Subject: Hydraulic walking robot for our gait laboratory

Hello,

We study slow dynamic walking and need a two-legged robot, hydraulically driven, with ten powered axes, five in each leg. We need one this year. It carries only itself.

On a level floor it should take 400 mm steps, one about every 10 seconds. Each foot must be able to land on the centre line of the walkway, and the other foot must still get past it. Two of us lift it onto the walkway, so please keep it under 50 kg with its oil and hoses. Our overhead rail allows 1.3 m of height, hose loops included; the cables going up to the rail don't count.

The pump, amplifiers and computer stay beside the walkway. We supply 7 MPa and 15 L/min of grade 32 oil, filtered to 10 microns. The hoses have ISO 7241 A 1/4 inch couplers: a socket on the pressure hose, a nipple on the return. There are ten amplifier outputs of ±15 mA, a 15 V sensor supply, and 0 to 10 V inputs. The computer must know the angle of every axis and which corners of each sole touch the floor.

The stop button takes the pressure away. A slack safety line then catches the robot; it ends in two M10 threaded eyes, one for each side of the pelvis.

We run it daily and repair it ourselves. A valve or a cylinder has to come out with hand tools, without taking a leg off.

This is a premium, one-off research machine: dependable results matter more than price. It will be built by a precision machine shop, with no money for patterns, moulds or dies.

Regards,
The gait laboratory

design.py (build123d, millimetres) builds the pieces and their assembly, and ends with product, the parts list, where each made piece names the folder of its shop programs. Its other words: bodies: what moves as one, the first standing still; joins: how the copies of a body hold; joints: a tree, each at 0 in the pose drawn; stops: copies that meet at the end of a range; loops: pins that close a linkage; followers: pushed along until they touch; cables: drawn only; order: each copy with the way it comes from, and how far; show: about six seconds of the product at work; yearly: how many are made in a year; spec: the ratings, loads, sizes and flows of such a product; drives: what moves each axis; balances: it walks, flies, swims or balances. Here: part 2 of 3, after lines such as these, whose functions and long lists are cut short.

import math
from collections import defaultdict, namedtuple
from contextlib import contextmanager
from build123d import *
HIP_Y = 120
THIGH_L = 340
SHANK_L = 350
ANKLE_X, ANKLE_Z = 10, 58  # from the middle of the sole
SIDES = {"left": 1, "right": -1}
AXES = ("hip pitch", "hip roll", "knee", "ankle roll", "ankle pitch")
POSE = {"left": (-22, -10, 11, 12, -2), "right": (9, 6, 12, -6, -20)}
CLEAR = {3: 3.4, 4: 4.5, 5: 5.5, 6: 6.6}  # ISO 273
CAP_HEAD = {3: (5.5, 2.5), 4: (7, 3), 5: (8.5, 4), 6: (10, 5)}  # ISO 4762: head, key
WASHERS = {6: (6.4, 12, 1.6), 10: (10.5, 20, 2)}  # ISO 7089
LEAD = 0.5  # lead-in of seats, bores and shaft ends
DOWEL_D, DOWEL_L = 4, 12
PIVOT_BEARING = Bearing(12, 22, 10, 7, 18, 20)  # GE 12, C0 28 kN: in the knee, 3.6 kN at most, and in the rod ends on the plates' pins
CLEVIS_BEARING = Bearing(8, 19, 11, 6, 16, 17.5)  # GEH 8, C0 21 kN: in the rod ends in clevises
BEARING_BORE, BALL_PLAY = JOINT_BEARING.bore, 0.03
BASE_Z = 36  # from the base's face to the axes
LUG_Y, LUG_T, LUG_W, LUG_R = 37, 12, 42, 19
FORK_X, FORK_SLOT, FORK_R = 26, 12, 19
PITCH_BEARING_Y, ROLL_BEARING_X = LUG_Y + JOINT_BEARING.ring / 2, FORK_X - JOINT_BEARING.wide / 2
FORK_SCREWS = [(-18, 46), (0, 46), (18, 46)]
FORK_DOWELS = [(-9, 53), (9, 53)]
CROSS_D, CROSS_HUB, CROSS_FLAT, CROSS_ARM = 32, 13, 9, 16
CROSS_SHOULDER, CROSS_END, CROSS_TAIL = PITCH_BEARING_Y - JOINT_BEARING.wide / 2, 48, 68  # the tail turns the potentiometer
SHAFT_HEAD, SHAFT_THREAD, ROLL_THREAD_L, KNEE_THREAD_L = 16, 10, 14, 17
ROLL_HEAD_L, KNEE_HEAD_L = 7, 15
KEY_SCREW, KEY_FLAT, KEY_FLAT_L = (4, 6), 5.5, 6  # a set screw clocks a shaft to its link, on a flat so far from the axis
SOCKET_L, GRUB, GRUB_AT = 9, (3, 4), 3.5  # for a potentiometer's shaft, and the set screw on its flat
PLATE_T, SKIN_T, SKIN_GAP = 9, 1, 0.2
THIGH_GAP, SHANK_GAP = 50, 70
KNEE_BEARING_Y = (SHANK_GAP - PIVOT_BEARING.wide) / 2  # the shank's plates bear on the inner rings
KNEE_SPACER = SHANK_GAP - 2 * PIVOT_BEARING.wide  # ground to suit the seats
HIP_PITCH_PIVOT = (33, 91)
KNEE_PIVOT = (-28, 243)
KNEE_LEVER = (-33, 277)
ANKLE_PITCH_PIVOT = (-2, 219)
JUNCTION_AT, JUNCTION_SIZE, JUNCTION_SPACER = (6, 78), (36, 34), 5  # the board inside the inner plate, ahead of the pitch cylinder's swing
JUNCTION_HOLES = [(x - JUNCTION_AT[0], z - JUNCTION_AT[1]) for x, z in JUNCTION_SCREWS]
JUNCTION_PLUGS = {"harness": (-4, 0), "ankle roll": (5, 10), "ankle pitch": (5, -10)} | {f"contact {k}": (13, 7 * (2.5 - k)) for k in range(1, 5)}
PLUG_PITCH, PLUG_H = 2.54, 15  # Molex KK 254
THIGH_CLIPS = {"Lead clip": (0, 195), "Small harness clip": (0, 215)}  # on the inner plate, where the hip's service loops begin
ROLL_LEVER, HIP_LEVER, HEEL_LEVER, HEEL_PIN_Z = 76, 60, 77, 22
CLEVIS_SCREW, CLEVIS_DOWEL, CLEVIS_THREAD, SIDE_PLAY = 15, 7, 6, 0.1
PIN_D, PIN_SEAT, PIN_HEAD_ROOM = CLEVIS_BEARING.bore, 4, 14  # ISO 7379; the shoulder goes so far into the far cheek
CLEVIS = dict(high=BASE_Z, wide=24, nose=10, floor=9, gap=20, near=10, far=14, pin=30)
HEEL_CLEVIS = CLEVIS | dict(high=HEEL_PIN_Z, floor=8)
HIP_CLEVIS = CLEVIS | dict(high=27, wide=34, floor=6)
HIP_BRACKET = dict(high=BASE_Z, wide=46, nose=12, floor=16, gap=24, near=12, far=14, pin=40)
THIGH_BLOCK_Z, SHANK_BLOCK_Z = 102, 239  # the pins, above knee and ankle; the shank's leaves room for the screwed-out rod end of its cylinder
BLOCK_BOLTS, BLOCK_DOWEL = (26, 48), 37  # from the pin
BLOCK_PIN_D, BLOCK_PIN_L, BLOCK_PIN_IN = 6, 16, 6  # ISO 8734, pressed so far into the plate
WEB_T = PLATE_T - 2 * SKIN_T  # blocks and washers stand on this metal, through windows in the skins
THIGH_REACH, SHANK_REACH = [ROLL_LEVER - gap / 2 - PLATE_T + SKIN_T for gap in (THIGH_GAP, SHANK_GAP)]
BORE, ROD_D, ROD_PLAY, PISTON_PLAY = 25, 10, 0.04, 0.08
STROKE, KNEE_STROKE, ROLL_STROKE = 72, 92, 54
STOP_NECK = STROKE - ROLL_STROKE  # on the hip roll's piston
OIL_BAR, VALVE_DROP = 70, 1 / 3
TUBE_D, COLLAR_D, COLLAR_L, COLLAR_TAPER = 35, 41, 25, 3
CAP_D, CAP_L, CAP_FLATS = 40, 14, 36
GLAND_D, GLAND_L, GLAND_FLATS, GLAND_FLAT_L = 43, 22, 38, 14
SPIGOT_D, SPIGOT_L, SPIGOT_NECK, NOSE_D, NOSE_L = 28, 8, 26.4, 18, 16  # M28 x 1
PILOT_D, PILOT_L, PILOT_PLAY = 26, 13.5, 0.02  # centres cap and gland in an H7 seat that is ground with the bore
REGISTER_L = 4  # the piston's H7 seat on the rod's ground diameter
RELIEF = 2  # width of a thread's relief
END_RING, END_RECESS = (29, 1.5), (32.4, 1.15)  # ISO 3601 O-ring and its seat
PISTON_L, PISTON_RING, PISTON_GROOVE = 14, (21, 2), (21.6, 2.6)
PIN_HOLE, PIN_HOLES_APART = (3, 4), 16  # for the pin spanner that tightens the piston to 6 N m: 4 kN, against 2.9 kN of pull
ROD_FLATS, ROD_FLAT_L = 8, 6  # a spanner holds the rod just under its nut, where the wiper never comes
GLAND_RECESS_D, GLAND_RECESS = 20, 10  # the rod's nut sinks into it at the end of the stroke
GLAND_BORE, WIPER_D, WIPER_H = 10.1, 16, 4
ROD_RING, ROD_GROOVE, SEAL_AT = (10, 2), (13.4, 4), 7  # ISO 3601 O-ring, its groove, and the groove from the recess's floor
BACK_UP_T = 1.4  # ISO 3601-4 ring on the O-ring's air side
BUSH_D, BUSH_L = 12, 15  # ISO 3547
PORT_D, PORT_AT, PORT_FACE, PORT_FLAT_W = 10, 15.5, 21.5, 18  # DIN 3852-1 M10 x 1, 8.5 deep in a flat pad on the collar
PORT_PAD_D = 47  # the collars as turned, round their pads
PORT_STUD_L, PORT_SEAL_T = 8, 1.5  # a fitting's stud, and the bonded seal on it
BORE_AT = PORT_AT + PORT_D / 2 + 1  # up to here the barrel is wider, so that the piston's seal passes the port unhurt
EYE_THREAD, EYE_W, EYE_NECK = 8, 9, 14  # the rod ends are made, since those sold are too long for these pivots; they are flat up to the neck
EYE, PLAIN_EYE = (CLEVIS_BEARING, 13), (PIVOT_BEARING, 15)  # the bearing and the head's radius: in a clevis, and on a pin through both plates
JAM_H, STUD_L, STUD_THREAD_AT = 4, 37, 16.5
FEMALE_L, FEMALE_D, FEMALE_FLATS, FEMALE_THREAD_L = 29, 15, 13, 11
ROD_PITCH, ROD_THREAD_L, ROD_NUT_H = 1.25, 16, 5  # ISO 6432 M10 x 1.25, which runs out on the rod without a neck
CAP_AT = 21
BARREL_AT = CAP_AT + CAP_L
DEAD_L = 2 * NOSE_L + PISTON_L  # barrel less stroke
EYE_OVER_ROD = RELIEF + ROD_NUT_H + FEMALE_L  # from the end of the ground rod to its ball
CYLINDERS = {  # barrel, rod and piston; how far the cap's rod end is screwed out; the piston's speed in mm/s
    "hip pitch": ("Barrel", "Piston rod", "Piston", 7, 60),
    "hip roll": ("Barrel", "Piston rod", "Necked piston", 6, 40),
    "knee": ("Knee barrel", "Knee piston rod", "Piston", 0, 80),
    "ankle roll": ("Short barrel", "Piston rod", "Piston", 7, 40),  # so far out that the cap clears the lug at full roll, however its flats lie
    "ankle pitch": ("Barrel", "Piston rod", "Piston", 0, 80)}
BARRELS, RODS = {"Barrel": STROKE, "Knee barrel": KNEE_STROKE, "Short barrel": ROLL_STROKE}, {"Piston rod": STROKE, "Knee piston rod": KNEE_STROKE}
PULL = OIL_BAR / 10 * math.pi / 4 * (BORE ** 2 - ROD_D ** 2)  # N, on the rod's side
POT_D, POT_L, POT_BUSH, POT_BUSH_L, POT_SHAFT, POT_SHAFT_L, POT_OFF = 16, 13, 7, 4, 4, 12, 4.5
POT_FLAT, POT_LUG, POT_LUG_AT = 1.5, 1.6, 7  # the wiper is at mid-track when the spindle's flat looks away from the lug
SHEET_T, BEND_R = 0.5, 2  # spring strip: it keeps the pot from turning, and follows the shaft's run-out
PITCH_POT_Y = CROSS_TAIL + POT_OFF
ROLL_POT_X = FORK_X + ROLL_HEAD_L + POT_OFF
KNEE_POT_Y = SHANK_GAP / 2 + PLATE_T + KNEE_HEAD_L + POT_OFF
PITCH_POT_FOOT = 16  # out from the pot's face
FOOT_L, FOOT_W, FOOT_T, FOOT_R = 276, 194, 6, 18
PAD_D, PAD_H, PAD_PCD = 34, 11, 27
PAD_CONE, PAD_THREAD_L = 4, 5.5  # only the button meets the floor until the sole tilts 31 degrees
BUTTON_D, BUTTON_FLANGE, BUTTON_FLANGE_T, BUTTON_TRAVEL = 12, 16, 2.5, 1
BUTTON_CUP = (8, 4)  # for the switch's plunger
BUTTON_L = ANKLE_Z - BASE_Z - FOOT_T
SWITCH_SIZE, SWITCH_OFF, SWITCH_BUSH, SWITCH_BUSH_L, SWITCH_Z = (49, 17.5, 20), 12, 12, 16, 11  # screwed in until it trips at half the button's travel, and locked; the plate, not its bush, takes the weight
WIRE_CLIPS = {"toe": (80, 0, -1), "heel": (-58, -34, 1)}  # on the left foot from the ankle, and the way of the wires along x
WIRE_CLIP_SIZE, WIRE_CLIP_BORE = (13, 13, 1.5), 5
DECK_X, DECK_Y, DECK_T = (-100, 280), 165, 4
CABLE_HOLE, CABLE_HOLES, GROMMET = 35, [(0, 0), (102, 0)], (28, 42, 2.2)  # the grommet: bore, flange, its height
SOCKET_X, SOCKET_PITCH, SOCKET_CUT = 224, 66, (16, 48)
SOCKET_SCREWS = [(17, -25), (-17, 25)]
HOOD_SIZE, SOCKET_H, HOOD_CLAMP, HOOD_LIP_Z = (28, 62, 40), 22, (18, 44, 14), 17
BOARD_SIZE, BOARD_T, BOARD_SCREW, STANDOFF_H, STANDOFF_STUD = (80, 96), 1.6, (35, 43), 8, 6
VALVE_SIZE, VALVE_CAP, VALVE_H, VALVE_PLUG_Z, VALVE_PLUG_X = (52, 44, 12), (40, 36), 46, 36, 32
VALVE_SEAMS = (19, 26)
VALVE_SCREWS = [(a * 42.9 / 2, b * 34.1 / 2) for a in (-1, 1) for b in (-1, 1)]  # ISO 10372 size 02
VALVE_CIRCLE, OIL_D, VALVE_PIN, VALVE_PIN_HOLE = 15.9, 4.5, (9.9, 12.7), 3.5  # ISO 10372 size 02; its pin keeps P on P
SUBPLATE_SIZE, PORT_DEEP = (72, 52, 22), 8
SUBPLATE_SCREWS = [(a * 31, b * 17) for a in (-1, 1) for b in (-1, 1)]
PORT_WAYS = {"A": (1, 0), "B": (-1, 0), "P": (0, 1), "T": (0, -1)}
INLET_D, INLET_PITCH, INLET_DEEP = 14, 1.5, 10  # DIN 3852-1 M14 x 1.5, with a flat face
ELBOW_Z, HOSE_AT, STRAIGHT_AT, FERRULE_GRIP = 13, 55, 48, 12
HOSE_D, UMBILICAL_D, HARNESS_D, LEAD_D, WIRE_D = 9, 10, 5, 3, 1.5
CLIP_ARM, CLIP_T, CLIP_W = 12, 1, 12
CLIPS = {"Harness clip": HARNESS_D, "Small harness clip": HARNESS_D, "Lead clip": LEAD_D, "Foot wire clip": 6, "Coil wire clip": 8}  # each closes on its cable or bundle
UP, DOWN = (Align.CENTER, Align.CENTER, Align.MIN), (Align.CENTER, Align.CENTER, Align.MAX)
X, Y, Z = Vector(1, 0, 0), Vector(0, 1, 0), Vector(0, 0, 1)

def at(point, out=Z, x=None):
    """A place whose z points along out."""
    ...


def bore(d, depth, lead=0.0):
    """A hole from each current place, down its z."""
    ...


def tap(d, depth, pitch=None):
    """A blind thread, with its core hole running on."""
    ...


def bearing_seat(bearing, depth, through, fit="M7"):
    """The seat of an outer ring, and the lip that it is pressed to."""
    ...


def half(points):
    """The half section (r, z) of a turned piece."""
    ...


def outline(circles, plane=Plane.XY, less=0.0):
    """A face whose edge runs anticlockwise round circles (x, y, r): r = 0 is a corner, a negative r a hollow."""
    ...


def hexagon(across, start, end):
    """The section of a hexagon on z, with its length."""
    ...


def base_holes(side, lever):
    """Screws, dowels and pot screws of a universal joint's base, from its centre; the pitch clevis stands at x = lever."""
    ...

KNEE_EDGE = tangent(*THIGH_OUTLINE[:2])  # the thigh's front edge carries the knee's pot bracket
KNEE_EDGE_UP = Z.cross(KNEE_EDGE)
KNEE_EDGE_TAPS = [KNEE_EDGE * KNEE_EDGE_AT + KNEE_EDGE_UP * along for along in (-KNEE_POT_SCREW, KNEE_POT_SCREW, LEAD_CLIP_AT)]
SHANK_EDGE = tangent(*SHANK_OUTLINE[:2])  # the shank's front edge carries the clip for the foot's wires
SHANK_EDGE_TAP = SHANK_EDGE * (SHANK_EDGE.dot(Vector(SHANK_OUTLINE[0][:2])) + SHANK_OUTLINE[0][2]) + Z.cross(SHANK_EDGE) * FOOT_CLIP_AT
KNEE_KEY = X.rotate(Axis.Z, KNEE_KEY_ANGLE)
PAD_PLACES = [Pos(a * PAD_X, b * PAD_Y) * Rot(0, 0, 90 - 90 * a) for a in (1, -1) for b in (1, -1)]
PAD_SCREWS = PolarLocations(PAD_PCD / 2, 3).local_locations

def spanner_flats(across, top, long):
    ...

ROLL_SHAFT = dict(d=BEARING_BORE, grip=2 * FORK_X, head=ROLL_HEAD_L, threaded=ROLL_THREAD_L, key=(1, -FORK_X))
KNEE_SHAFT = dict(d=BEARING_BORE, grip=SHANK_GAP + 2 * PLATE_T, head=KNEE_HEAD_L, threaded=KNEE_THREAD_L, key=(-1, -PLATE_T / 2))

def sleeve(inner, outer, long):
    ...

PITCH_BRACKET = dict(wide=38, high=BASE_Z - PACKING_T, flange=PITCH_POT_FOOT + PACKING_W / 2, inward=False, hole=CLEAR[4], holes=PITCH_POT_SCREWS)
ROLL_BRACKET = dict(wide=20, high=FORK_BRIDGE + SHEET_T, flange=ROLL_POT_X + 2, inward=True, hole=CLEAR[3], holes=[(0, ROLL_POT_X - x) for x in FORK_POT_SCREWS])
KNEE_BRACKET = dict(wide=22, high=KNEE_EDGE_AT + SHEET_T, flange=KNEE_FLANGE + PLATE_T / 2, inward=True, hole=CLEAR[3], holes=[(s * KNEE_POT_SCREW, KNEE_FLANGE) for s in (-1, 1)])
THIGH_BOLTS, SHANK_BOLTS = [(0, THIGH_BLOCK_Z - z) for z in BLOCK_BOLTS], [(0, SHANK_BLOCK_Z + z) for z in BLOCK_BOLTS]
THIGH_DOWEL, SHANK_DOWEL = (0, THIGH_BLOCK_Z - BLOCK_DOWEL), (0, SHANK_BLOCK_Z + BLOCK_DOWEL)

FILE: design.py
def make_pad():
    r, room, floor = PAD_D / 2, BUTTON_FLANGE / 2 + 0.5, -BUTTON_FLANGE_T - BUTTON_TRAVEL
    with BuildPart() as pad:
        revolve(half([(room, 0), (r, 0), (r, PAD_CONE - PAD_H), (r - PAD_CONE, -PAD_H), (BUTTON_D / 2, -PAD_H), (BUTTON_D / 2, floor), (room, floor)]), Axis.Z)
        with Locations(*PAD_SCREWS):
            tap(3, PAD_THREAD_L)
    return pad.part


def make_contact_button():
    r, flange = (BUTTON_D - 0.1) / 2, BUTTON_FLANGE / 2
    with BuildPart() as button:  # captive in its pad
        revolve(half([(0, 0), (flange, 0), (flange, -BUTTON_FLANGE_T), (r, -BUTTON_FLANGE_T), (r, 1 - BUTTON_L), (r - 1, -BUTTON_L), (0, -BUTTON_L)]), Axis.Z)
        bore(*BUTTON_CUP)
    return button.part


# ---------------------------------------------------------------- cylinder


def turned_barrel(stroke):
    long, pad, tube, thread, pilot, seat = stroke + DEAD_L, PORT_PAD_D / 2, TUBE_D / 2, SPIGOT_D / 2, PILOT_D / 2, END_RECESS[0] / 2
    waist, neck = COLLAR_L + COLLAR_TAPER, SPIGOT_L + RELIEF
    end = [(tube, waist), (pad, waist - pad + tube), (pad, LEAD), (pad - LEAD, 0), (seat, 0), (seat, END_RECESS[1]), (thread, END_RECESS[1]), (thread, SPIGOT_L),
           (thread + 0.2, SPIGOT_L), (thread + 0.2, neck), (pilot + LEAD, neck), (pilot, neck + LEAD), (pilot, BORE_AT - 1), (BORE / 2, BORE_AT)]
    with BuildPart() as tube_part:
        revolve(half(end + [(r, long - z) for r, z in end[::-1]]), Axis.Z)
    return tube_part.part


def barrel(stroke):
    long, collar = stroke + DEAD_L, outline([(0, 0, COLLAR_D / 2), (PORT_FACE, -PORT_FLAT_W / 2, 0), (PORT_FACE, PORT_FLAT_W / 2, 0)])
    with BuildPart() as tube_part:
        add(turned_barrel(stroke))
        extrude(collar, long, dir=Z, mode=Mode.INTERSECT)
        with Locations(*[at((PORT_FACE, 0, z), X) for z in (PORT_AT, long - PORT_AT)]):
            bore(PORT_D, PORT_FACE)
    return tube_part.part


def make_barrel():
    return barrel(STROKE)


def make_knee_barrel():
    return barrel(KNEE_STROKE)


def make_short_barrel():
    return barrel(ROLL_STROKE)


def closure(d, long):
    """The outside of a cap or gland, from its outer face at z = long to its nose inside the barrel."""
    r, thread, neck, pilot, nose = d / 2, SPIGOT_D / 2, SPIGOT_NECK / 2, (PILOT_D - PILOT_PLAY) / 2, NOSE_D / 2
    return [(r - 1, long), (r, long - 1), (r, LEAD), (r - LEAD, 0), (neck, 0), (neck, -RELIEF), (thread, -RELIEF), (thread, 0.8 - SPIGOT_L), (neck, -SPIGOT_L), (pilot, -SPIGOT_L),
            (pilot, LEAD - PILOT_L), (pilot - LEAD, -PILOT_L), (nose, -PILOT_L), (nose, LEAD - NOSE_L), (nose - LEAD, -NOSE_L)]


def make_cap():
    with BuildPart() as cap:
        revolve(half([(0, CAP_L), *closure(CAP_D, CAP_L), (0, -NOSE_L)]), Axis.Z)
        spanner_flats(CAP_FLATS, CAP_L, CAP_L - 4)
        with Locations((0, 0, CAP_L)):
            tap(EYE_THREAD, STUD_L - CAP_AT + 2)
    return cap.part


def make_gland():
    rod, seal, wiper, bush, room, floor = GLAND_BORE / 2, ROD_GROOVE[0] / 2, WIPER_D / 2, BUSH_D / 2, GLAND_RECESS_D / 2, GLAND_L - GLAND_RECESS
    top = floor - SEAL_AT
    inside = [(bush + LEAD, -NOSE_L), (bush, LEAD - NOSE_L), (bush, BUSH_L - NOSE_L), (rod, BUSH_L - NOSE_L), (rod, top - ROD_GROOVE[1]), (seal, top - ROD_GROOVE[1]), (seal, top), (rod, top),
              (rod, floor - WIPER_H), (wiper, floor - WIPER_H), (wiper, floor - LEAD), (wiper + LEAD, floor),  # guide bush, rod seal, wiper
              (room, floor), (room, GLAND_L - LEAD), (room + LEAD, GLAND_L)]
    with BuildPart() as gland:
        revolve(half(closure(GLAND_D, GLAND_L) + inside), Axis.Z)
        spanner_flats(GLAND_FLATS, GLAND_L, GLAND_FLAT_L)
    return gland.part


PIN_HOLES = [(0, s * PIN_HOLES_APART / 2, -PISTON_L / 2) for s in (-1, 1)]


def piston(neck):
    r, floor, flank, face, nose = (BORE - PISTON_PLAY) / 2, PISTON_GROOVE[0] / 2, PISTON_GROOVE[1] / 2, PISTON_L / 2, NOSE_D / 2
    end = [(floor, flank), (r, flank), (r, face - LEAD), (r - LEAD, face), (EYE_THREAD / 2, face)]
    with BuildPart() as part:
        revolve(half(end + [(x, -z) for x, z in end[::-1]]), Axis.Z)
        if neck:
            revolve(half([(0, face), (nose, face), (nose, face + neck - LEAD), (nose - LEAD, face + neck), (0, face + neck)]), Axis.Z)
        with Locations((0, 0, face + neck)):
            bore(ROD_D, neck + REGISTER_L, LEAD)
        with Locations(*[at(point, -Z) for point in PIN_HOLES]):
            bore(*PIN_HOLE)
    return part.part


def make_piston():
    return piston(0)


def make_necked_piston():
    return piston(STOP_NECK)  # its neck shortens the stroke


def rod_length(stroke):
    """From the piston's face to the outer thread. At the end of the stroke the flats stop at the floor of the gland's recess."""
    return stroke + NOSE_L + GLAND_L - GLAND_RECESS + ROD_FLAT_L - RELIEF


def rod(stroke):
    r, stud, thread, long, seat, foot = (ROD_D - ROD_PLAY) / 2, EYE_THREAD / 2, ROD_D / 2, rod_length(stroke), -REGISTER_L, 1 - PISTON_L
    tip = long + ROD_THREAD_L
    with BuildPart() as bar:
        revolve(half([(0, foot), (stud - 0.9, foot), (stud, foot + 0.9), (stud, seat - RELIEF), (stud - 0.9, seat - RELIEF), (stud - 0.9, seat), (r - 0.4, seat), (r, seat + 1),
                      (r, long), (thread, long), (thread, tip - 0.9), (thread - 0.9, tip), (0, tip)]), Axis.Z)
        spanner_flats(ROD_FLATS, long + RELIEF, ROD_FLAT_L)
    return bar.part


def make_piston_rod():
    return rod(STROKE)


def make_knee_piston_rod():
    return rod(KNEE_STROKE)


def turned_rod_end(head, female):
    """A ball round the origin, with its shank along +z."""
    r, long, edge = (FEMALE_D / 2, FEMALE_L, LEAD) if female else (EYE_THREAD / 2, STUD_L, 0.9)
    with BuildPart() as blank:
        Sphere(head)
        revolve(half([(0, 0), (r, 0), (r, long - edge), (r - edge, long), (0, long)]), Axis.Z)
        if female:
            with Locations((0, 0, long)):
                bore(ROD_D, FEMALE_THREAD_L)
                bore(round(ROD_D - ROD_PITCH, 1), FEMALE_THREAD_L + RELIEF)
    return blank.part


def rod_end(bearing, head, female):
    """Its bearing is pressed in from +y. Past the neck the flats rise to a spanner's width."""
    flat, rise = EYE_W / 2, (FEMALE_FLATS - EYE_W) / 2
    side = [(flat, -head), (flat, EYE_NECK), (flat + rise, EYE_NECK + rise), (flat + rise, FEMALE_L)] if female else [(flat, -head), (flat, STUD_L)]
    with BuildPart() as eye:
        add(turned_rod_end(head, female))
        with BuildSketch(Plane.YZ):
            Polygon(*side, *[(-y, z) for y, z in side[::-1]], align=None)
        extrude(amount=head + 1, both=True, mode=Mode.INTERSECT)
        with Locations(at((0, flat, 0), Y)):
            bearing_seat(bearing, flat + bearing.ring / 2, EYE_W, "R7")
    return eye.part


def make_male_rod_end():
    return rod_end(*EYE, female=False)


def make_female_rod_end():
    return rod_end(*EYE, female=True)


def make_plain_male_rod_end():
    return rod_end(*PLAIN_EYE, female=False)


def make_plain_female_rod_end():
    return rod_end(*PLAIN_EYE, female=True)


# ---------------------------------------------------------------- bought parts


def make_screw(d, long):
    head, key = CAP_HEAD[d]
    edge = min(0.12 * d, 0.6)
    with BuildPart() as screw:  # ISO 4762
        revolve(half([(0, -long), (d / 2 - edge, -long), (d / 2, edge - long), (d / 2, 0), (head / 2, 0), (head / 2, 0.9 * d), (0.45 * head, d), (0, d)]), Axis.Z)
        extrude(*hexagon(key, 0.45 * d, d), mode=Mode.SUBTRACT)
    return screw.part


def make_set_screw(d, long):
    edge = 0.12 * d
    with BuildPart() as screw:  # ISO 4026
        revolve(half([(0, -long), (d / 2 - edge, -long), (d / 2, edge - long), (d / 2, 0), (0, 0)]), Axis.Z)
        extrude(*hexagon(d / 2, -d / 2, 0), mode=Mode.SUBTRACT)
    return screw.part


def make_shoulder_screw(long):
    top = long + SIDE_PLAY  # the shoulder is made long by this much, so that it seats before the head
    with BuildPart() as screw:  # ISO 7379, 8 mm
        revolve(half([(0, -11), (2.4, -11), (3, -10.4), (3, -2.6), (2.3, -2.6), (2.3, 0), (3.8, 0), (PIN_D / 2, 0.2), (PIN_D / 2, top), (6.5, top), (6.5, top + 5), (6, top + 5.5), (0, top + 5.5)]), Axis.Z)
        extrude(*hexagon(4, top + 2.2, top + 5.5), mode=Mode.SUBTRACT)
    return screw.part


def make_nut(d, across, high, collar=0.0):
    with BuildPart() as nut:
        extrude(*hexagon(across, 0, high))
        edge = 0.06 * across
        revolve(half([(d / 2, 0), (across / 2, 0), (0.58 * across, edge), (0.58 * across, high - edge), (across / 2, high), (d / 2, high)]), Axis.Z, mode=Mode.INTERSECT)
        if collar:
            revolve(half([(d / 2, high), (0.47 * across, high), (0.4 * across, high + collar), (d / 2, high + collar)]), Axis.Z)
    return nut.part


def make_washer(inner, outer, thick):
    return sleeve(inner, outer, thick)


def make_dowel(d, long):
    r = d / 2
    with BuildPart() as pin:
        revolve(half([(0, 0), (r - 0.4, 0), (r, 0.4), (r, long - 0.4), (r - 0.4, long), (0, long)]), Axis.Z)
    return pin.part


def make_standoff():
    with BuildPart() as standoff:
        extrude(*hexagon(5.5, 0, STANDOFF_H))
        Cylinder(1.5, STANDOFF_STUD, align=DOWN)
        with Locations((0, 0, STANDOFF_H)):
            bore(3, 6)
    return standoff.part


def make_board_spacer():
    return sleeve(3.2, 6, JUNCTION_SPACER)


def make_inner_ring(bearing):
    with BuildPart() as ring:
        Sphere(bearing.ball / 2)
        Box(bearing.d, bearing.d, bearing.wide, mode=Mode.INTERSECT)
        Cylinder(bearing.bore / 2, bearing.wide, mode=Mode.SUBTRACT)
    return ring.part


def make_outer_ring(bearing):
    with BuildPart() as ring:
        Cylinder(bearing.d / 2, bearing.ring)
        chamfer(ring.edges().filter_by(GeomType.CIRCLE), 0.3)
        Sphere(bearing.ball / 2 + BALL_PLAY, mode=Mode.SUBTRACT)
    return ring.part


def make_o_ring(inner, cord):
    with BuildPart() as ring:
        Torus((inner + cord) / 2, cord / 2)
    return ring.part


def make_wiper():
    r, out = (ROD_D - ROD_PLAY) / 2, WIPER_D / 2
    with BuildPart() as wiper:
        revolve(half([(r + 0.6, 0), (out, 0), (out, WIPER_H - 0.5), (r + 1.2, WIPER_H - 0.5), (r + 0.4, WIPER_H), (r, WIPER_H - 1), (r + 0.6, 1.5)]), Axis.Z)
    return wiper.part


def make_guide_bush():
    return sleeve(ROD_D, BUSH_D, BUSH_L)


def make_back_up_ring():
    return sleeve(ROD_D, ROD_GROOVE[0], BACK_UP_T)


def hose_end(plane, end):
    """Swivel nut, nipple and crimped ferrule along the plane's z, up to end."""
    with Locations(plane.offset(end)):
        Cylinder(6, 23, align=DOWN)
        Cylinder(4.5, end - 4, align=DOWN)
    for across, top, long in ((11, 24.5, 4), (14, 30, 13)):
        section, _ = hexagon(across, end - top - long, end - top)
        extrude(plane * section, long)
    with Locations(plane.offset(end)):
        bore(HOSE_D + 0.2, FERRULE_GRIP)
        bore(OIL_D, end)


def port_stud(d, long, across):
    """A stud that goes so far into its port, with its bonded seal and hexagon."""
    Cylinder(d / 2, long, align=DOWN)
    Cylinder(d / 2 + 3, PORT_SEAL_T, align=UP)
    extrude(*hexagon(across, PORT_SEAL_T, PORT_SEAL_T + 4))


def make_hose_elbow():
    with BuildPart() as elbow:
        port_stud(PORT_D, PORT_STUD_L - PORT_SEAL_T, 14)
        Cylinder(5, ELBOW_Z, align=UP)
        with Locations((0, 0, ELBOW_Z)):
            Cylinder(6.3, 11, rotation=(90, 0, 0))
        hose_end(Plane((0, 0, ELBOW_Z), x_dir=Y, z_dir=X), HOSE_AT)
        with Locations((0, 0, ELBOW_Z + 2)):
            bore(OIL_D - 0.5, 2 * ELBOW_Z)
    return elbow.part


def make_hose_end():
    with BuildPart() as fitting:
        port_stud(PORT_D, PORT_STUD_L - PORT_SEAL_T, 14)
        hose_end(Plane.XY, STRAIGHT_AT)
        bore(OIL_D, PORT_STUD_L)
    return fitting.part


def make_supply_coupler():
    with BuildPart() as coupler:  # ISO 7241 A nipple, 1/4 inch
        port_stud(INLET_D, INLET_DEEP, 19)
        revolve(half([(0, 4), (7.5, 4), (7.5, 12), (5.9, 13), (5.9, 18), (4.8, 19), (4.8, 21), (5.9, 22), (5.9, 29), (5, 30), (0, 30)]), Axis.Z)
        with Locations((0, 0, 30)):
            bore(7, 30 + INLET_DEEP)
    return coupler.part


def make_return_coupler():
    with BuildPart() as coupler:  # ISO 7241 A socket, 1/4 inch: the pressure hose ends in a socket too, and can't go on it
        port_stud(INLET_D, INLET_DEEP, 22)
        revolve(half([(0, 4), (10.5, 4), (10.5, 28), (13, 28), (13, 47), (12, 48), (0, 48)]), Axis.Z)  # body and sleeve
        with Locations((0, 0, 48)):
            bore(12, 18, 1)
            bore(7, 48 + INLET_DEEP)
    return coupler.part


def make_gallery_plug():
    with BuildPart() as plug:  # DIN 908, on its bonded seal
        Cylinder(INLET_D / 2, INLET_DEEP, align=DOWN)
        Cylinder(9.5, PORT_SEAL_T + 3, align=UP)
        extrude(*hexagon(6, -2, PORT_SEAL_T + 3), mode=Mode.SUBTRACT)
    return plug.part


def make_servo_valve():
    long, wide, foot = VALVE_SIZE
    with BuildPart() as valve:
        with BuildSketch():
            RectangleRounded(long, wide, 3)
        extrude(amount=foot)
        Box(long, 24, 25, align=UP)  # spool housing
        with BuildSketch(Plane.XY.offset(foot)) as cap:  # torque motor's cover
            Rectangle(VALVE_CAP[0], wide - 2)
            chamfer(cap.vertices(), 8)
        extrude(amount=VALVE_H - foot)
        chamfer(valve.edges().group_by(Axis.Z)[-1], 3)
        for z in VALVE_SEAMS:  # between body, nozzle block and cover
            with Locations(*[(0, s * (wide / 2 - 1), z) for s in (-1, 1)]):
                Box(VALVE_CAP[0], 1.6, 1, mode=Mode.SUBTRACT)
        with Locations((0, 0, VALVE_H)):  # the cover's screws
            with GridLocations(18, 24, 2, 2):
                Cylinder(2.2, 1.5, align=UP)
        with Locations(at((VALVE_PLUG_X, 0, VALVE_PLUG_Z), X)):  # keyed coil connector
            Cylinder(6, VALVE_PLUG_X / 2, align=DOWN)
            bore(LEAD_D + 0.4, 6)
        with Locations(*[at((s * long / 2, 0, 16), X * s) for s in (-1, 1)]):  # spool end caps
            Cylinder(7, 1.5, align=UP)
        with Locations(*[(x, y, foot) for x, y in VALVE_SCREWS]):
            bore(CLEAR[4], foot)
        with Locations(*[at((u * VALVE_CIRCLE / 2, v * VALVE_CIRCLE / 2, 0), -Z) for u, v in PORT_WAYS.values()]):
            bore(OIL_D, foot)
        with Locations(VALVE_PIN):
            Cylinder(1.2, 2.5, align=DOWN)
    return valve.part


def make_pot_body():
    with BuildPart() as body:
        Cylinder(POT_D / 2, POT_L, align=DOWN)
        chamfer(body.edges().sort_by(Axis.Z)[0], 1)
        Cylinder(POT_BUSH / 2, POT_BUSH_L, align=UP)
        with Locations((0, -POT_LUG_AT)):
            Cylinder(POT_LUG / 2, 1.2, align=UP)
        with Locations((0, 0, POT_BUSH_L)):
            bore(POT_SHAFT + 0.06, POT_BUSH_L + 4)
        with Locations(at((0, 0, -POT_L), -Z)):  # the three-core lead leaves at the back
            bore(LEAD_D + 0.4, 4)
    return body.part


def make_pot_shaft():
    with BuildPart() as spindle:
        revolve(half([(0, -3.5), (POT_SHAFT / 2, -3.5), (POT_SHAFT / 2, POT_SHAFT_L - 0.4), (POT_SHAFT / 2 - 0.4, POT_SHAFT_L), (0, POT_SHAFT_L)]), Axis.Z)
        with Locations((0, POT_FLAT, POT_BUSH_L + 1)):
            Box(POT_SHAFT, POT_SHAFT, POT_SHAFT_L, align=(Align.CENTER, Align.MIN, Align.MIN), mode=Mode.SUBTRACT)
    return spindle.part


SWITCH_TAGS = [(-SWITCH_OFF + x, 0, SWITCH_SIZE[2]) for x in (-16, 16)]


def make_switch_body():
    with BuildPart() as body:
        with BuildSketch():
            with Locations((-SWITCH_OFF, 0)):
                RectangleRounded(*SWITCH_SIZE[:2], 2)
        extrude(amount=SWITCH_SIZE[2] - 3)
        with Locations(*[(x - SWITCH_OFF, 0, SWITCH_SIZE[2]) for x in (-8, 8)]):  # barriers
            Box(2, SWITCH_SIZE[1], 3, align=DOWN)
        with Locations(*SWITCH_TAGS, (-SWITCH_OFF, 0, SWITCH_SIZE[2])):  # terminals
            Cylinder(3.5, 3, align=DOWN)
        with Locations(*[(x - SWITCH_OFF, 0, 6) for x in (-12.7, 12.7)]):
            Cylinder(2.1, SWITCH_SIZE[1], rotation=(90, 0, 0), mode=Mode.SUBTRACT)
        Cylinder(SWITCH_BUSH / 2, SWITCH_BUSH_L, align=DOWN)
        bore(7.3, SWITCH_BUSH_L)
    return body.part


def make_switch_plunger():
    tip = -SWITCH_Z - FOOT_T - BUTTON_CUP[1]
    with BuildPart() as plunger:
        revolve(half([(0, tip), (2.8, tip), (3.6, tip + 0.8), (3.6, 0), (0, 0)]), Axis.Z)
    return plunger.part


def make_receptacle():
    with BuildPart() as socket:
        with BuildSketch():
            RectangleRounded(42, HOOD_SIZE[1], 3)
        extrude(amount=2)
        Box(HOOD_SIZE[0] - 2, HOOD_SIZE[1] - 2, SOCKET_H, align=UP)
        with Locations((HOOD_SIZE[0] / 2 - 1, -12)):  # key rib
            Box(2, 3, SOCKET_H, align=UP)
        Box(SOCKET_CUT[0] - 2, SOCKET_CUT[1] - 2, DECK_T + 4, align=DOWN)  # solder cups
        with Locations((0, 0, SOCKET_H)):
            Box(*SOCKET_CUT, 10, align=DOWN, mode=Mode.SUBTRACT)
        with Locations(*[(x, y, 2) for x, y in SOCKET_SCREWS]):
            bore(CLEAR[3], 2)
    return socket.part


def make_connector_hood():
    with BuildPart() as hood:
        with BuildSketch():
            RectangleRounded(*HOOD_SIZE[:2], 2)
        extrude(amount=HOOD_SIZE[2])
        Box(SOCKET_CUT[0] - 0.2, SOCKET_CUT[1] - 0.2, 9, align=DOWN)
        with BuildSketch(Plane.XY.offset(HOOD_LIP_Z)):  # where its cap meets its skirt
            RectangleRounded(HOOD_SIZE[0] + 2, HOOD_SIZE[1] + 3, 2)
        extrude(amount=1.5)
        with Locations((0, 0, HOOD_SIZE[2])):  # cable clamp, in two halves
            Box(*HOOD_CLAMP, align=UP)
            with Locations((0, 0, HOOD_CLAMP[2])):
                bore(UMBILICAL_D + 0.4, HOOD_CLAMP[2])
                Box(0.8, HOOD_CLAMP[1], HOOD_CLAMP[2] - 2, align=DOWN, mode=Mode.SUBTRACT)
        heads = [(HOOD_SIZE[0] / 2, HOOD_SIZE[1] / 2 - 5, 4), (HOOD_CLAMP[0] / 2, HOOD_CLAMP[1] / 2 - 6, HOOD_SIZE[2] + HOOD_CLAMP[2] / 2)]
        with Locations(*[at((x, s * y, z), X) for x, y, z in heads for s in (-1, 1)]):  # the screws of insert and clamp
            Cylinder(2.5, 1.5, align=UP)
        with Locations((0, 0, HOOD_SIZE[2] / 2)):
            Box(HOOD_SIZE[0] - 4, HOOD_SIZE[1] - 4, HOOD_SIZE[2] - 6, mode=Mode.SUBTRACT)  # wiring room
    return hood.part

def make_grommet():
    inside, flange, neck, high = GROMMET[0] / 2, GROMMET[1] / 2, CABLE_HOLE / 2, GROMMET[2]
    lip = [(neck, DECK_T / 2), (flange, DECK_T / 2), (flange - 1, DECK_T / 2 + high), (inside + 1, DECK_T / 2 + high), (inside, DECK_T / 2 + high - 1)]
    with BuildPart() as grommet:
        revolve(half(lip + [(r, -z) for r, z in lip[::-1]]), Axis.Z)
    return grommet.part


def make_wire_clip():
    """The wires run along x."""
    with BuildPart() as clip:
        Box(*WIRE_CLIP_SIZE, align=UP)
        with Locations(at((0, 0, WIRE_CLIP_SIZE[2] + WIRE_CLIP_BORE / 2), X)):
            Cylinder(WIRE_CLIP_BORE / 2 + CLIP_T, 6)
            Cylinder(WIRE_CLIP_BORE / 2 - 0.1, 6, mode=Mode.SUBTRACT)
    return clip.part


def make_p_clip(d, hole):
    """Its screw stands on the origin; the cable runs along y at x = CLIP_ARM."""
    with BuildPart() as clip:
        with BuildSketch(Plane.XZ):
            with Locations((CLIP_ARM, d / 2 + CLIP_T)):
                Circle(d / 2 + CLIP_T)
            with Locations((-CLIP_W / 2, 0)):
                Rectangle(CLIP_W / 2 + CLIP_ARM - 0.5, 2 * CLIP_T, align=Align.MIN)
            with Locations((CLIP_ARM, d / 2 + CLIP_T)):
                Circle(d / 2, mode=Mode.SUBTRACT)
        extrude(amount=CLIP_W / 2, both=True)
        with Locations((0, 0, 2 * CLIP_T)):
            bore(hole, 2 * CLIP_T)
    return clip.part


# ---------------------------------------------------------------- where each copy stands, and how it gets there

PLACES, BODIES, FRAMES, SCREWS = defaultdict(list), defaultdict(list), {}, {}
ORDER, JOINS, JOINTS, STOPS, LOOPS, FOLLOWERS, DRIVES = [], [], [], [], [], [], []
ENDS = {}  # where hoses and leads begin: name -> (body, place whose z is the way out)
HERE, OVER = Location(), Rot(0, 180, 0)  # a hip is an ankle turned over
HINGES, PINS = {}, {}  # of each axis: its hinge, and its cylinder's upper and lower pin


def xyz(vector):
    return [round(c, 4) for c in vector]


def way(frame, direction):
    """A direction of a frame, in the product."""
    return (frame * Pos(direction)).position - frame.position


def put(steps, name, body, frame, places=(HERE,), come=Z, travel=25, unit=None, **how):
    """Copies of a piece at places in a frame; each comes from its own direction `come`. unit: (name, body) of the other part of a bought unit."""
    copies, by_way = [], defaultdict(list)
    for place in places:
        for piece, on in [(name, body)] + [unit] * bool(unit):
            PLACES[piece].append(frame * place)
            copy = f"{piece}-{len(PLACES[piece])}"
            BODIES[on].append(copy)
            by_way[tuple(xyz(way(frame * place, come)))].append(copy)
            copies.append(copy)
    for direction, some in by_way.items():
        steps.append({"put": some, **(how or ({"from": list(direction), "travel": travel} if steps else {}))})
    return copies


def along_with(steps, name, body, place):
    """The moving part of the bought unit that was put last."""
    copies = put([], name, body, place)
    steps[-1]["put"] += copies
    return copies


def screw(steps, d, long, body, frame, places, reach=1):
    SCREWS[f"Screw M{d}x{long}"] = (d, long)
    put(steps, f"Screw M{d}x{long}", body, frame, places, travel=long + reach)


def dowel(steps, into, body, frame, places):
    """Dowels driven half way into the face that the places stand on."""
    pins = put(steps, "Dowel", body, frame, [place * Pos(0, 0, -DOWEL_L / 2) for place in places], travel=DOWEL_L)
    pressed(pins, [into] * len(places))


def bearings(steps, kind, outer, inner, frame, axis, out):
    """A pair of bearings on an axis of the frame, their middles so far out. Gives the outer rings."""
    return put(steps, f"{kind} outer ring", outer, frame, [at(axis * s * out, axis * s) for s in (-1, 1)], unit=(f"{kind} inner ring", inner))[::2]


def p_clip(steps, name, body, frame, ends, toward, bolt=(3, 8)):
    """A clip on the frame's face, with its screw. ends: the names of its cables and their places in its loop; they pass it roughly along toward."""
    put(steps, name, body, frame)
    screw(steps, *bolt, body, frame, [Pos(0, 0, 2 * CLIP_T)])
    loop = frame * at((CLIP_ARM, 0, CLIPS[name] / 2 + CLIP_T), Y * math.copysign(1, way(frame, Y).dot(toward)), X)
    ENDS.update({end: (body, loop * place) for end, place in ends.items()})


def pressed(rings, seats):
    JOINS.extend([ring, seat, "press"] for ring, seat in zip(rings, seats))


@contextmanager
def aside(steps, name, *moves):
    """A group that is built on the bench; the moves take it from its place outward."""
    group = []
    yield group
    comes = {"path": [xyz(move) for move in moves]} if moves[1:] else {"from": xyz(moves[0].normalized()), "travel": round(moves[0].length)}
    steps += [{"group": name, "steps": group}, {"put": [f"@{name}"], **comes}]


def potentiometer(steps, name, bracket_name, body, turning, frame, shape, grub):
    """A pot on its bracket, pushed into the end of a shaft; grub is that end, with y toward its set screw."""
    with aside(steps, f"{name} pot", way(frame, -Z) * 12) as group:
        put(group, bracket_name, body, frame)
        put(group, "Potentiometer", body, frame, come=-Z)
        along_with(group, "Potentiometer shaft", turning, grub * Pos(0, 0, POT_OFF) * OVER)
        put(group, "Potentiometer nut", body, frame, [Pos(0, 0, SHEET_T)])
    if shape["inward"]:
        screw(steps, 3, 6, body, frame, [at((x, -shape["high"], z), -Y) for x, z in shape["holes"]])
    else:
        put(steps, "Pot packing", body, frame, [at((0, -shape["high"], -PITCH_POT_FOOT), -Y, X)], come=-Y, travel=12)
        screw(steps, 4, 8, body, frame, [at((x, SHEET_T - shape["high"], -z), Y) for x, z in shape["holes"]])
    put(steps, "Set screw", turning, grub, [at((0, POT_FLAT + GRUB[1], -GRUB_AT), Y)], travel=8)
    ENDS[f"{name} pot"] = (body, frame * at((0, 0, -POT_L), -Z))


def keyed(steps, name, body, place, shape):
    """A joint's shaft, and the set screw on its flat."""
    side, z = shape["key"]
    put(steps, name, body, place, travel=shape["grip"] + 18)
    put(steps, "Shaft set screw", body, place, [at((0, side * (KEY_FLAT + KEY_SCREW[1]), z), Y * side)], travel=15)


def universal_joint(steps, leg, joint, base, bodies, frames, lever, clevises):
    """Hip or ankle on its base, which lies at z = -BASE_Z of the first frame; the bodies and frames are those of base, cross and leg."""
    side, (fixed, cross, link), (base_frame, cross_frame, link_frame) = SIDES[leg], bodies, frames
    screws, dowels, _ = base_holes(side, -lever)
    dowel(steps, base, fixed, base_frame, [Pos(x, y, -BASE_Z) for x, y in dowels])
    cross_place, shaft_place = cross_frame * at((0, 0, 0), Y * -side, X * side), cross_frame * at((FORK_X, 0, 0), X, -Y)
    with aside(steps, f"{leg} {joint}", way(base_frame, Z) * 60) as group:
        fork_copy, = put(group, f"{joint.title()} fork", link, link_frame)
        put(group, "Cross", cross, cross_place, come=-Y, travel=50)
        put(group, "Cross spacer", cross, cross_frame, [at((s * CROSS_FLAT, 0, 0), X * s) for s in (-1, 1)])
        pressed(bearings(group, "Bearing", link, cross, cross_frame, X, ROLL_BEARING_X), [fork_copy] * 2)
        keyed(group, "Roll shaft", cross, shaft_place, ROLL_SHAFT)
        put(group, "Shaft nut", cross, cross_frame, [at((-FORK_X, 0, 0), -X)])
        rings = bearings(group, "Bearing", fixed, cross, cross_frame, Y, PITCH_BEARING_Y)
        pressed(rings, put(group, "Lug", fixed, base_frame, [at((0, s * (LUG_Y + LUG_T), 0), Y * -s, X * s) for s in (-1, 1)], come=-Z, travel=35))
        potentiometer(group, f"{leg} {joint} roll", "Roll pot bracket", link, cross, link_frame * at((ROLL_POT_X, 0, 0), -X, Y), ROLL_BRACKET, shaft_place * Pos(0, 0, ROLL_HEAD_L))
        wing = (THIGH_GAP if joint == "hip" else SHANK_GAP) / 2
        dowel(group, fork_copy, link, link_frame, [at((x, s * wing, z), Y * s) for s in (-1, 1) for x, z in FORK_DOWELS])
    pins = {}
    for (axis, name, shape), spot in zip(clevises, ((0, side * ROLL_LEVER), (-lever, 0))):
        place = base_frame * at((*spot, -BASE_Z), Z, X * side)
        put(steps, name, fixed, place)
        pins[f"{joint} {axis}"] = (fixed, place * Pos(0, 0, shape["high"]), shape["gap"], "clevis")
    screw(steps, 5, 16, fixed, base_frame, [at((x, y, -BASE_Z - FOOT_T), -Z) for x, y in screws])
    potentiometer(steps, f"{leg} {joint} pitch", "Pitch pot bracket", fixed, cross, base_frame * at((0, -side * PITCH_POT_Y, 0), Y * side, X * -side), PITCH_BRACKET, cross_place * Pos(0, 0, CROSS_TAIL))
    return pins


def junction(steps, leg, body, face):
    """The board that gathers the ankle's leads and the sole's wires into the harness, on spacers on a plate's inner face."""
    holes, board = [Pos(u, v) for u, v in JUNCTION_HOLES], face * Pos(0, 0, JUNCTION_SPACER)
    screw(steps, 3, 20, body, face, [hole * at((0, 0, -PLATE_T), -Z) for hole in holes])
    put(steps, "Board spacer", body, face, holes)
    put(steps, "Junction board", body, board)
    put(steps, "Nut M3", body, board * Pos(0, 0, BOARD_T), holes)
    for plug, (u, v) in JUNCTION_PLUGS.items():
        pins = {" red": PLUG_PITCH / 2, " white": -PLUG_PITCH / 2} if "contact" in plug else {"": 0}
        ENDS.update({f"{leg} junction {plug}{wire}": (body, board * Pos(u, v + pin, BOARD_T)) for wire, pin in pins.items()})


def leg_plates(steps, leg, link, names, gap, fork_frame):
    """The two plates of a thigh or shank with their skins, screwed to the fork; the inner one carries the cables."""
    body, side, plates = f"{leg} {link}", SIDES[leg], {}
    up = way(FRAMES[body], Z)
    for s, name in zip((-1, 1), names):
        place = FRAMES[body] * at((0, s * (gap + PLATE_T) / 2, 0), -Y, X)
        with aside(steps, f"{body} plate {s + 2}", way(FRAMES[body], Y) * 15 * s) as group:
            plates[s], = put(group, name, body, place)
            for face in (-1, 1):
                kind = "" if s != side else "nut " if face == s else "block "
                JOINS.append([*put(group, f"{link.title()} {kind}skin", body, place, [Pos(0, 0, face * (PLATE_T - SKIN_T) / 2)], come=Z * face), plates[s], "glue"])
            inside, outside = FRAMES[body] * Pos(0, s * gap / 2, 0), FRAMES[body] * Pos(0, s * (gap / 2 + PLATE_T), 0)
            if link == "thigh":  # the knee pot's lead crosses in front of the thigh, where no cylinder swings
                ends = {f"{leg} {'outer' if s == side else 'inner'} lead clip": HERE}
                p_clip(group, "Lead clip", body, place * at(KNEE_EDGE_TAPS[-1], KNEE_EDGE, KNEE_EDGE_UP), ends, way(FRAMES[body], Y * -side))
            if s == side:
                seat = at((0, -s * (SKIN_T + BLOCK_PIN_IN), (THIGH_DOWEL if link == "thigh" else SHANK_DOWEL)[1]), Y * s)
                pressed(put(group, "Block dowel", body, outside, [seat], travel=BLOCK_PIN_L), [plates[s]])
            else:
                z = (THIGH_BOLTS if link == "thigh" else SHANK_BOLTS)[0][1]
                p_clip(group, "Harness clip", body, outside * at((0, 0, z), Y * s, X * (-1 if link == "thigh" else 1)), {f"{body} clip": HERE}, up, (6, 20))
                nut(group, 6, body, inside, [at((0, 0, z), Y * -s)])
                if link == "thigh":
                    for (clip, (x, z)), end, arm in zip(THIGH_CLIPS.items(), ("knee", "harness"), (X, -X)):
                        p_clip(group, clip, body, outside * at((x, 0, z), Y * s, arm), {f"{body} {end} clip": HERE}, up)
                else:
                    junction(group, leg, body, inside * at((JUNCTION_AT[0], 0, JUNCTION_AT[1]), Y * side, X))
                    ends = {f"{leg} foot clip": HERE} | {f"{leg} foot clip {k}": Rot(0, 0, 45 * k) * Pos(0, (CLIPS["Foot wire clip"] - WIRE_D) / 2) for k in range(8)}
                    p_clip(group, "Foot wire clip", body, place * at(SHANK_EDGE_TAP, SHANK_EDGE, Z * s), ends, up)
        screw(steps, 5, 16, body, fork_frame, [at((x, s * (gap / 2 + PLATE_T), z), Y * s) for x, z in FORK_SCREWS])
    return plates.values()


def nut(steps, d, body, frame, places):
    """A nut on its washer."""
    thick = WASHERS[d][2]
    put(steps, f"Washer M{d}", body, frame, places, travel=12)
    put(steps, "Shaft nut" if d == SHAFT_THREAD else f"Lock nut M{d}", body, frame, [place * Pos(0, 0, thick) for place in places], travel=12)


def roll_block(steps, leg, link, z, up, reach, bolt):
    """The side block of a roll cylinder; its fork opens along up."""
    body = f"{leg} {link}"
    place = FRAMES[body] * at((0, SIDES[leg] * ROLL_LEVER, z), Z * up, X * up * SIDES[leg])
    put(steps, f"{link.title()} block", body, place, come=Y)
    screw(steps, 6, bolt, body, place, [at((0, CLEVIS["gap"] / 2 + CLEVIS["near"], -below), Y) for below in BLOCK_BOLTS])
    nut(steps, 6, body, place, [at((0, -reach - WEB_T, -below), -Y) for below in BLOCK_BOLTS])
    return body, place, CLEVIS["gap"], "clevis"


def plate_pin(leg, link, centre):
    """A pivot through both plates of a link; its pin's head is on the outer side."""
    body = f"{leg} {link}"
    return body, FRAMES[body] * at((centre[0], 0, centre[1]), Z, X * SIDES[leg]), THIGH_GAP if link == "thigh" else SHANK_GAP, link


def eye_with_bearing(steps, sex, body, place, pin):
    """A rod end, with its bearing pressed in."""
    name, kind = (f"{sex} rod end", "Clevis") if pin[3] == "clevis" else (f"Plain {sex.lower()} rod end", "Pivot")
    eye = put(steps, name, body, place)
    pressed(put(steps, f"{kind} outer ring", body, place, [at((0, 0, 0), Y)]), eye)
    along_with(steps, f"{kind} inner ring", pin[0], pin[1] * at((0, 0, 0), Y))


def spacer_places(bearing):
    return [at((0, s * bearing.wide / 2, 0), Y * s) for s in (-1, 1)]


def pin_in(steps, pin, open_side):
    """What holds a rod end's ball."""
    body, frame, gap, kind = pin
    if kind == "clevis":
        put(steps, "Long shoulder screw" if gap > CLEVIS["gap"] else "Shoulder screw", body, frame, [at((0, -(gap + SIDE_PLAY) / 2 - PIN_SEAT, 0), Y)], travel=gap + 30)
        return
    put(steps, f"{kind.title()} spacer", body, frame, spacer_places(PIVOT_BEARING), path=[xyz(way(FRAMES[body], X) * 80 if kind == "thigh" else open_side * 50)])
    face = gap / 2 + PLATE_T
    put(steps, f"{kind.title()} pin", body, frame, [at((0, face, 0), Y, X)], travel=2 * face + 18)
    nut(steps, SHAFT_THREAD, body, frame, [at((0, -face, 0), -Y)])


def elbow(steps, name, body, port, hose):
    """An elbow in a port (a place whose z points out of it), turned so that its hose leaves along hose."""
    place = at(port.position, way(port, Z), hose)
    put(steps, "Hose elbow", body, place, travel=8)
    ENDS[name] = (body, place * at((HOSE_AT, 0, ELBOW_Z), X))


def hose_ends(steps, names, body, ports):
    put(steps, "Hose end", body, HERE, ports, travel=8)
    ENDS.update({name: (body, port * Pos(0, 0, STRAIGHT_AT)) for name, port in zip(names, ports)})


def swing(hinge, fixed, moving, length):
    """How far a hinge turns until a point that it moves is so far from a fixed one."""
    centre, axis = Vector(hinge["at"]), Vector(hinge["axis"])
    a, b = fixed - centre, moving - centre
    along = axis.dot(a) * axis.dot(b)
    cos, sin = a.dot(b) - along, a.dot(axis.cross(b))
    middle, apart = math.atan2(sin, cos), math.acos(((a.length ** 2 + b.length ** 2 - length ** 2) / 2 - along) / math.hypot(sin, cos))
    return round(math.degrees(middle - math.copysign(apart, middle)), 1)


def cylinder(leg, axis, cap_pin, rod_pin, link, ports, leans, open_side):
    """The cylinder of an axis. ports, open_side: +1 if its ports face, or it is put in from, the link's front. leans: how far its two elbows lean outward; None for a straight fitting."""
    name, link_frame, (barrel_name, rod_name, piston_name, screwed_out, speed) = f"{leg} {axis}", FRAMES[f"{leg} {link}"], CYLINDERS[axis]
    tube, bar, run, open_side = f"{name} barrel", f"{name} rod", rod_pin[1].position - cap_pin[1].position, way(link_frame, X * open_side)
    along, across = run.normalized(), way(link_frame, Y).cross(run).normalized()
    across *= math.copysign(1, across.dot(way(link_frame, X * ports)))
    eye = at(cap_pin[1].position, along, across)
    frame = FRAMES[tube] = eye * Pos(0, 0, BARREL_AT + screwed_out)  # on the barrel's cap end
    mouth, tip, recess_z = BARRELS[barrel_name] + DEAD_L, run.length - BARREL_AT - screwed_out, END_RECESS[1] / 2
    root = tip - EYE_OVER_ROD - rod_length(RODS[rod_name])
    ends = [NOSE_L + PISTON_L - root, mouth - NOSE_L - root - STOP_NECK * (piston_name != "Piston")]
    with aside(ORDER, f"{name} cylinder", open_side * 55, *[way(link_frame, -Z) * 120] * (axis == "hip pitch")) as group:  # that one comes up from below the shelf
        barrel_copy, = put(group, barrel_name, tube, frame)
        put(group, "End ring", tube, frame, [at((0, 0, recess_z), -Z), Pos(0, 0, mouth - recess_z)])
        with aside(group, f"{name} piston", along * (mouth - root + PISTON_L + 5)) as inside:
            rod_copy, = put(inside, rod_name, bar, frame, [Pos(0, 0, root)])
            with aside(inside, f"{name} gland", along * (root - mouth - GLAND_L - PISTON_L)) as head:  # from the piston's end, so that its seals pass no thread crest
                gland, = put(head, "Gland", tube, frame, [Pos(0, 0, mouth)])
                bush, = put(head, "Guide bush", tube, frame, [Pos(0, 0, mouth - NOSE_L)], come=-Z)
                floor = mouth + GLAND_L - GLAND_RECESS
                groove = floor - SEAL_AT - BACK_UP_T
                put(head, "Back-up ring", tube, frame, [Pos(0, 0, groove)], in_place="opened")  # rings and grommets are stretched or folded into their grooves
                put(head, "Rod seal", tube, frame, [Pos(0, 0, groove - (ROD_GROOVE[1] - BACK_UP_T) / 2)], in_place="opened")
                wiper, = put(head, "Wiper", tube, frame, [Pos(0, 0, floor - WIPER_H)])
                pressed((bush, wiper), [gland] * 2)  # both are sold oversize for an H7 bore and drawn to size
            piston_copy, = put(inside, piston_name, bar, frame, [Pos(0, 0, root - PISTON_L / 2)], come=-Z, travel=40)
            JOINS.append([piston_copy, rod_copy, "glue"])  # anaerobic compound locks the thread, and keeps the oil from passing along it
            put(inside, "Piston seal", bar, frame, [Pos(0, 0, root - PISTON_L / 2)], in_place="opened")
        cap, = put(group, "Cap", tube, frame, [at((0, 0, 0), -Z, X)])
        put(group, "Rod nut", bar, frame, [Pos(0, 0, tip - FEMALE_L - ROD_NUT_H)])
        with aside(group, f"{name} rod end", along * 25) as inside:
            eye_with_bearing(inside, "Female", bar, frame * at((0, 0, tip), -Z, X), rod_pin)
        with aside(group, f"{name} eye", along * -25) as inside:
            eye_with_bearing(inside, "Male", tube, eye, cap_pin)
            put(inside, "Jam nut", tube, frame, [Pos(0, 0, -CAP_L - JAM_H)])
        for body, place, gap, kind in (cap_pin, rod_pin):
            if kind == "clevis":  # grease holds them on the ball until the screw is in
                put(group, "Hip spacer" if gap > CLEVIS["gap"] else "Clevis spacer", body, place, spacer_places(CLEVIS_BEARING))
        up = along * math.copysign(1, along.dot(way(link_frame, Z)))
        outward = up.cross(across) * math.copysign(1, up.cross(across).dot(way(link_frame, Y * SIDES[leg])))
        for end, z, lean in zip(("cap", "gland"), (PORT_AT, mouth - PORT_AT), leans):
            port = frame * at((PORT_FACE, 0, z), X)
            if lean is None:
                hose_ends(group, [f"{name} {end}"], tube, [port])
            else:
                elbow(group, f"{name} {end}", tube, port, up * math.cos(math.radians(lean)) + outward * math.sin(math.radians(lean)))
    for pin in (cap_pin, rod_pin):
        pin_in(ORDER, pin, open_side)
    PINS[name] = sorted((cap_pin, rod_pin), key=lambda pin: -pin[1].position.Z)
    HINGES[name]["range"] = sorted(swing(HINGES[name], *[pin[1].position for pin in PINS[name]], run.length + end) for end in ends)
    JOINTS.append({"name": f"{name} eye", "type": "ball", "on": cap_pin[0], "moves": tube, "at": xyz(eye.position), "axis": xyz(way(cap_pin[1], Y))})
    JOINTS.append({"name": f"{name} stroke", "type": "slide", "on": tube, "moves": bar, "at": xyz(eye.position), "axis": xyz(along), "range": xyz(ends)})
    STOPS.extend({"joint": f"{name} stroke", "at": end, "between": [piston_copy, stop]} for end, stop in zip(xyz(ends), (cap, gland)))
    LOOPS.append({"between": [bar, rod_pin[0]], "type": "ball", "at": xyz(rod_pin[1].position), "axis": xyz(way(rod_pin[1], Y))})
    DRIVES.append({"joint": f"{name} stroke", "by": [barrel_copy, piston_copy], "rated": round(PULL * (1 - VALVE_DROP)), "peak": round(PULL), "speed": speed})


def strokes(leg, pose):
    """What the five cylinders of a leg travel to bring it into a pose."""
    moved = {body: PELVIS * frame * FRAMES[body].inverse() for body, frame in leg_frames(leg, pose).items()}
    length = lambda pins, moves: math.dist(*[tuple((moves.get(body, HERE) * frame).position) for body, frame, *_ in pins])
    return {f"{leg} {axis} stroke": round(length(PINS[f"{leg} {axis}"], moved) - length(PINS[f"{leg} {axis}"], {}), 1) for axis in AXES}


def foot(steps, leg):
    """The sole with its four contacts; those of the foot on the floor are pushed in."""
    body, out = f"{leg} foot", 0 if leg == "left" else BUTTON_TRAVEL
    sole = FRAMES[body] * Pos(-ANKLE_X, 0, -BASE_Z - FOOT_T)
    plate, = put(steps, "Foot plate", body, sole, [at((0, 0, FOOT_T / 2), Z * SIDES[leg], X)])
    for name, (x, y, along) in WIRE_CLIPS.items():
        clip = FRAMES[body] * Pos(x, SIDES[leg] * y, -BASE_Z)
        JOINS.append([*put(steps, "Wire clip", body, clip), plate, "glue"])  # by its adhesive pad
        ENDS.update({f"{leg} {name} clip {k}": (body, clip * at((0, u, WIRE_CLIP_SIZE[2] + WIRE_CLIP_BORE / 2 + v), X * along))
                     for k, (u, v) in enumerate((a * WIRE_D / 2, b * WIRE_D / 2) for a in (1, -1) for b in (1, -1))})
    for k, place in enumerate(PAD_PLACES, 1):
        frame, button = sole * place, f"{leg} contact {k}"
        with aside(steps, button, way(sole, -Z) * 20) as group:
            pad, = put(group, "Pad", body, frame)
            pin, = put(group, "Contact button", button, frame, [Pos(0, 0, -out)])
        screw(steps, 3, 10, body, frame * Pos(0, 0, FOOT_T), PAD_SCREWS)  # from above, so that nothing but the button stands under the pad
        switch = frame * Pos(0, 0, FOOT_T + SWITCH_Z)
        with aside(steps, f"{button} switch", way(sole, Z) * 25) as group:
            put(group, "Sole switch", body, switch)
            plunger, = along_with(group, "Sole switch plunger", f"{button} plunger", switch * Pos(0, 0, -out))
            put(group, "Switch nut", body, frame, [at((0, 0, FOOT_T), Z, Y)], come=-Z)
        ENDS.update({f"{button} {colour}": (body, switch * Pos(tag)) for colour, tag in zip(("red", "white"), SWITCH_TAGS)})
        ends = [out - BUTTON_TRAVEL, out]
        slide = {"type": "slide", "on": body, "at": xyz(frame.position), "axis": xyz(way(sole, Z)), "range": ends}
        JOINTS.append({"name": button, "moves": button, **slide, "holds_by": "load"})
        JOINTS.append({"name": f"{button} plunger", "moves": f"{button} plunger", **slide})
        FOLLOWERS.append({"joint": f"{button} plunger", "between": [plunger, pin], "toward": -1})
        STOPS.extend({"joint": button, "at": end, "between": [pin, stop]} for end, stop in zip(ends, (pad, plate)))
    return plate


def leg_frames(leg, pose=None):
    """Hip cross, thigh, shank, ankle cross and foot, from the pelvis."""
    angle = dict(zip(AXES, pose or POSE[leg]))
    hip = Pos(0, SIDES[leg] * HIP_Y, 0) * Rot(0, angle["hip pitch"], 0)
    thigh = hip * Rot(angle["hip roll"], 0, 0) * Pos(0, 0, -THIGH_L)
    shank = thigh * Rot(0, angle["knee"], 0) * Pos(0, 0, -SHANK_L)
    ankle = shank * Rot(angle["ankle roll"], 0, 0)
    return {f"{leg} hip": hip, f"{leg} thigh": thigh, f"{leg} shank": shank, f"{leg} ankle": ankle, f"{leg} foot": ankle * Rot(0, angle["ankle pitch"], 0)}


def build_hip(leg, beam):
    """Sets the leg's five axes, and hangs its hip under the beam."""
    side, links = SIDES[leg], leg_frames(leg)
    FRAMES.update({body: PELVIS * frame for body, frame in links.items()})
    hip, thigh, _, ankle, _ = links
    for axis, on, moves, centre, direction in zip(AXES, ("pelvis", *links), links, (hip, hip, thigh, ankle, ankle), (Y, X, Y, X, Y)):
        HINGES[f"{leg} {axis}"] = {"name": f"{leg} {axis}", "type": "hinge", "on": on, "moves": moves, "at": xyz(FRAMES[centre].position), "axis": xyz(way(FRAMES[moves], direction))}
    frames = [frame * OVER for frame in (PELVIS * Pos(0, side * HIP_Y, 0), FRAMES[hip], FRAMES[thigh] * Pos(0, 0, THIGH_L))]
    return universal_joint(ORDER, leg, "hip", beam, ("pelvis", hip, thigh), frames, HIP_LEVER, (("roll", "Hip bracket", HIP_BRACKET), ("pitch", "Hip clevis", HIP_CLEVIS)))


def build_leg(leg, pins):
    side, (_, thigh, shank, ankle, sole) = SIDES[leg], leg_frames(leg)
    knee = FRAMES[thigh]
    plates = leg_plates(ORDER, leg, "thigh", ("Thigh plate A", "Thigh plate B"), THIGH_GAP, knee * Pos(0, 0, THIGH_L) * OVER)
    put(ORDER, "Knee spacer", shank, knee, [at((0, -side * KNEE_SPACER / 2, 0), Y * side)], travel=65)
    pressed(bearings(ORDER, "Pivot", thigh, shank, knee, Y, KNEE_BEARING_Y), plates)
    with aside(ORDER, f"{leg} lower leg", way(FRAMES[shank], -Z) * 60) as group:
        plate = foot(group, leg)
        pins |= universal_joint(group, leg, "ankle", plate, (sole, ankle, shank), (FRAMES[sole], FRAMES[ankle], FRAMES[shank]), HEEL_LEVER,
                                (("roll", "Clevis", CLEVIS), ("pitch", "Heel clevis", HEEL_CLEVIS)))
        leg_plates(group, leg, "shank", ("Shank plate",) * 2, SHANK_GAP, FRAMES[shank])
    face = SHANK_GAP / 2 + PLATE_T
    knee_shaft = FRAMES[shank] * at((0, side * face, SHANK_L), Y * side, Vector(-KNEE_KEY.X, 0, -KNEE_KEY.Y).cross(Y * side))
    keyed(ORDER, "Knee shaft", shank, knee_shaft, KNEE_SHAFT)
    nut(ORDER, 10, shank, knee, [at((0, -side * face, 0), Y * -side)])
    pot = knee * at((0, side * KNEE_POT_Y, 0), Y * -side, Vector(-KNEE_EDGE.X, 0, -KNEE_EDGE.Y).cross(Y * -side))
    potentiometer(ORDER, f"{leg} knee", "Knee pot bracket", thigh, shank, pot, KNEE_BRACKET, knee_shaft * Pos(0, 0, KNEE_HEAD_L))
    cylinder(leg, "knee", plate_pin(leg, "thigh", KNEE_PIVOT), plate_pin(leg, "shank", KNEE_LEVER), "thigh", -1, (0, 25), -1)
    cylinder(leg, "ankle pitch", plate_pin(leg, "shank", ANKLE_PITCH_PIVOT), pins["ankle pitch"], "shank", -1, (None, None if leg == "left" else 25), -1)
    thigh_pin, shank_pin = roll_block(ORDER, leg, "thigh", THIGH_BLOCK_Z, 1, THIGH_REACH, 80), roll_block(ORDER, leg, "shank", SHANK_BLOCK_Z, -1, SHANK_REACH, 70)
    cylinder(leg, "hip pitch", plate_pin(leg, "thigh", HIP_PITCH_PIVOT), pins["hip pitch"], "thigh", 1, (-30, -75), 1)
    cylinder(leg, "hip roll", thigh_pin, pins["hip roll"], "thigh", -1, (25, 0), -1)
    cylinder(leg, "ankle roll", pins["ankle roll"], shank_pin, "shank", side, (25, 0), -1)
    roll, out = f"{leg} hip roll stroke", strokes(leg, [-angle if axis == "hip roll" else angle for axis, angle in zip(AXES, POSE[leg])])
    for joint in JOINTS:
        if joint["name"] in (f"{leg} knee stroke", f"{leg} hip pitch stroke"):
            joint["after"] = {roll: out[roll]}


def valve(name, frame, leans):
    """A servo valve on its subplate, with an elbow in each port; they lean by so many degrees."""
    long, wide, high = SUBPLATE_SIZE
    with aside(ORDER, f"{name} valve", way(frame, Z) * 80) as group:
        put(group, "Subplate", "pelvis", frame)
        for (port, (u, v)), lean in zip(PORT_WAYS.items(), leans):
            elbow(group, f"{name} {port}", "pelvis", frame * at((u * long / 2, v * wide / 2, high / 2), (u, v, 0)), way(frame, Z.rotate(Axis((0, 0, 0), (u, v, 0)), lean)))
        put(group, "Servo valve", "pelvis", frame, [Pos(0, 0, high)], travel=60)
        screw(group, 4, 20, "pelvis", frame, [Pos(x, y, high + VALVE_SIZE[2]) for x, y in VALVE_SCREWS])
    ENDS[f"{name} coil"] = ("pelvis", frame * at((VALVE_PLUG_X, 0, high + VALVE_PLUG_Z), X))
    return [frame * at((x, y, high), Z, Y) for x, y in SUBPLATE_SCREWS]
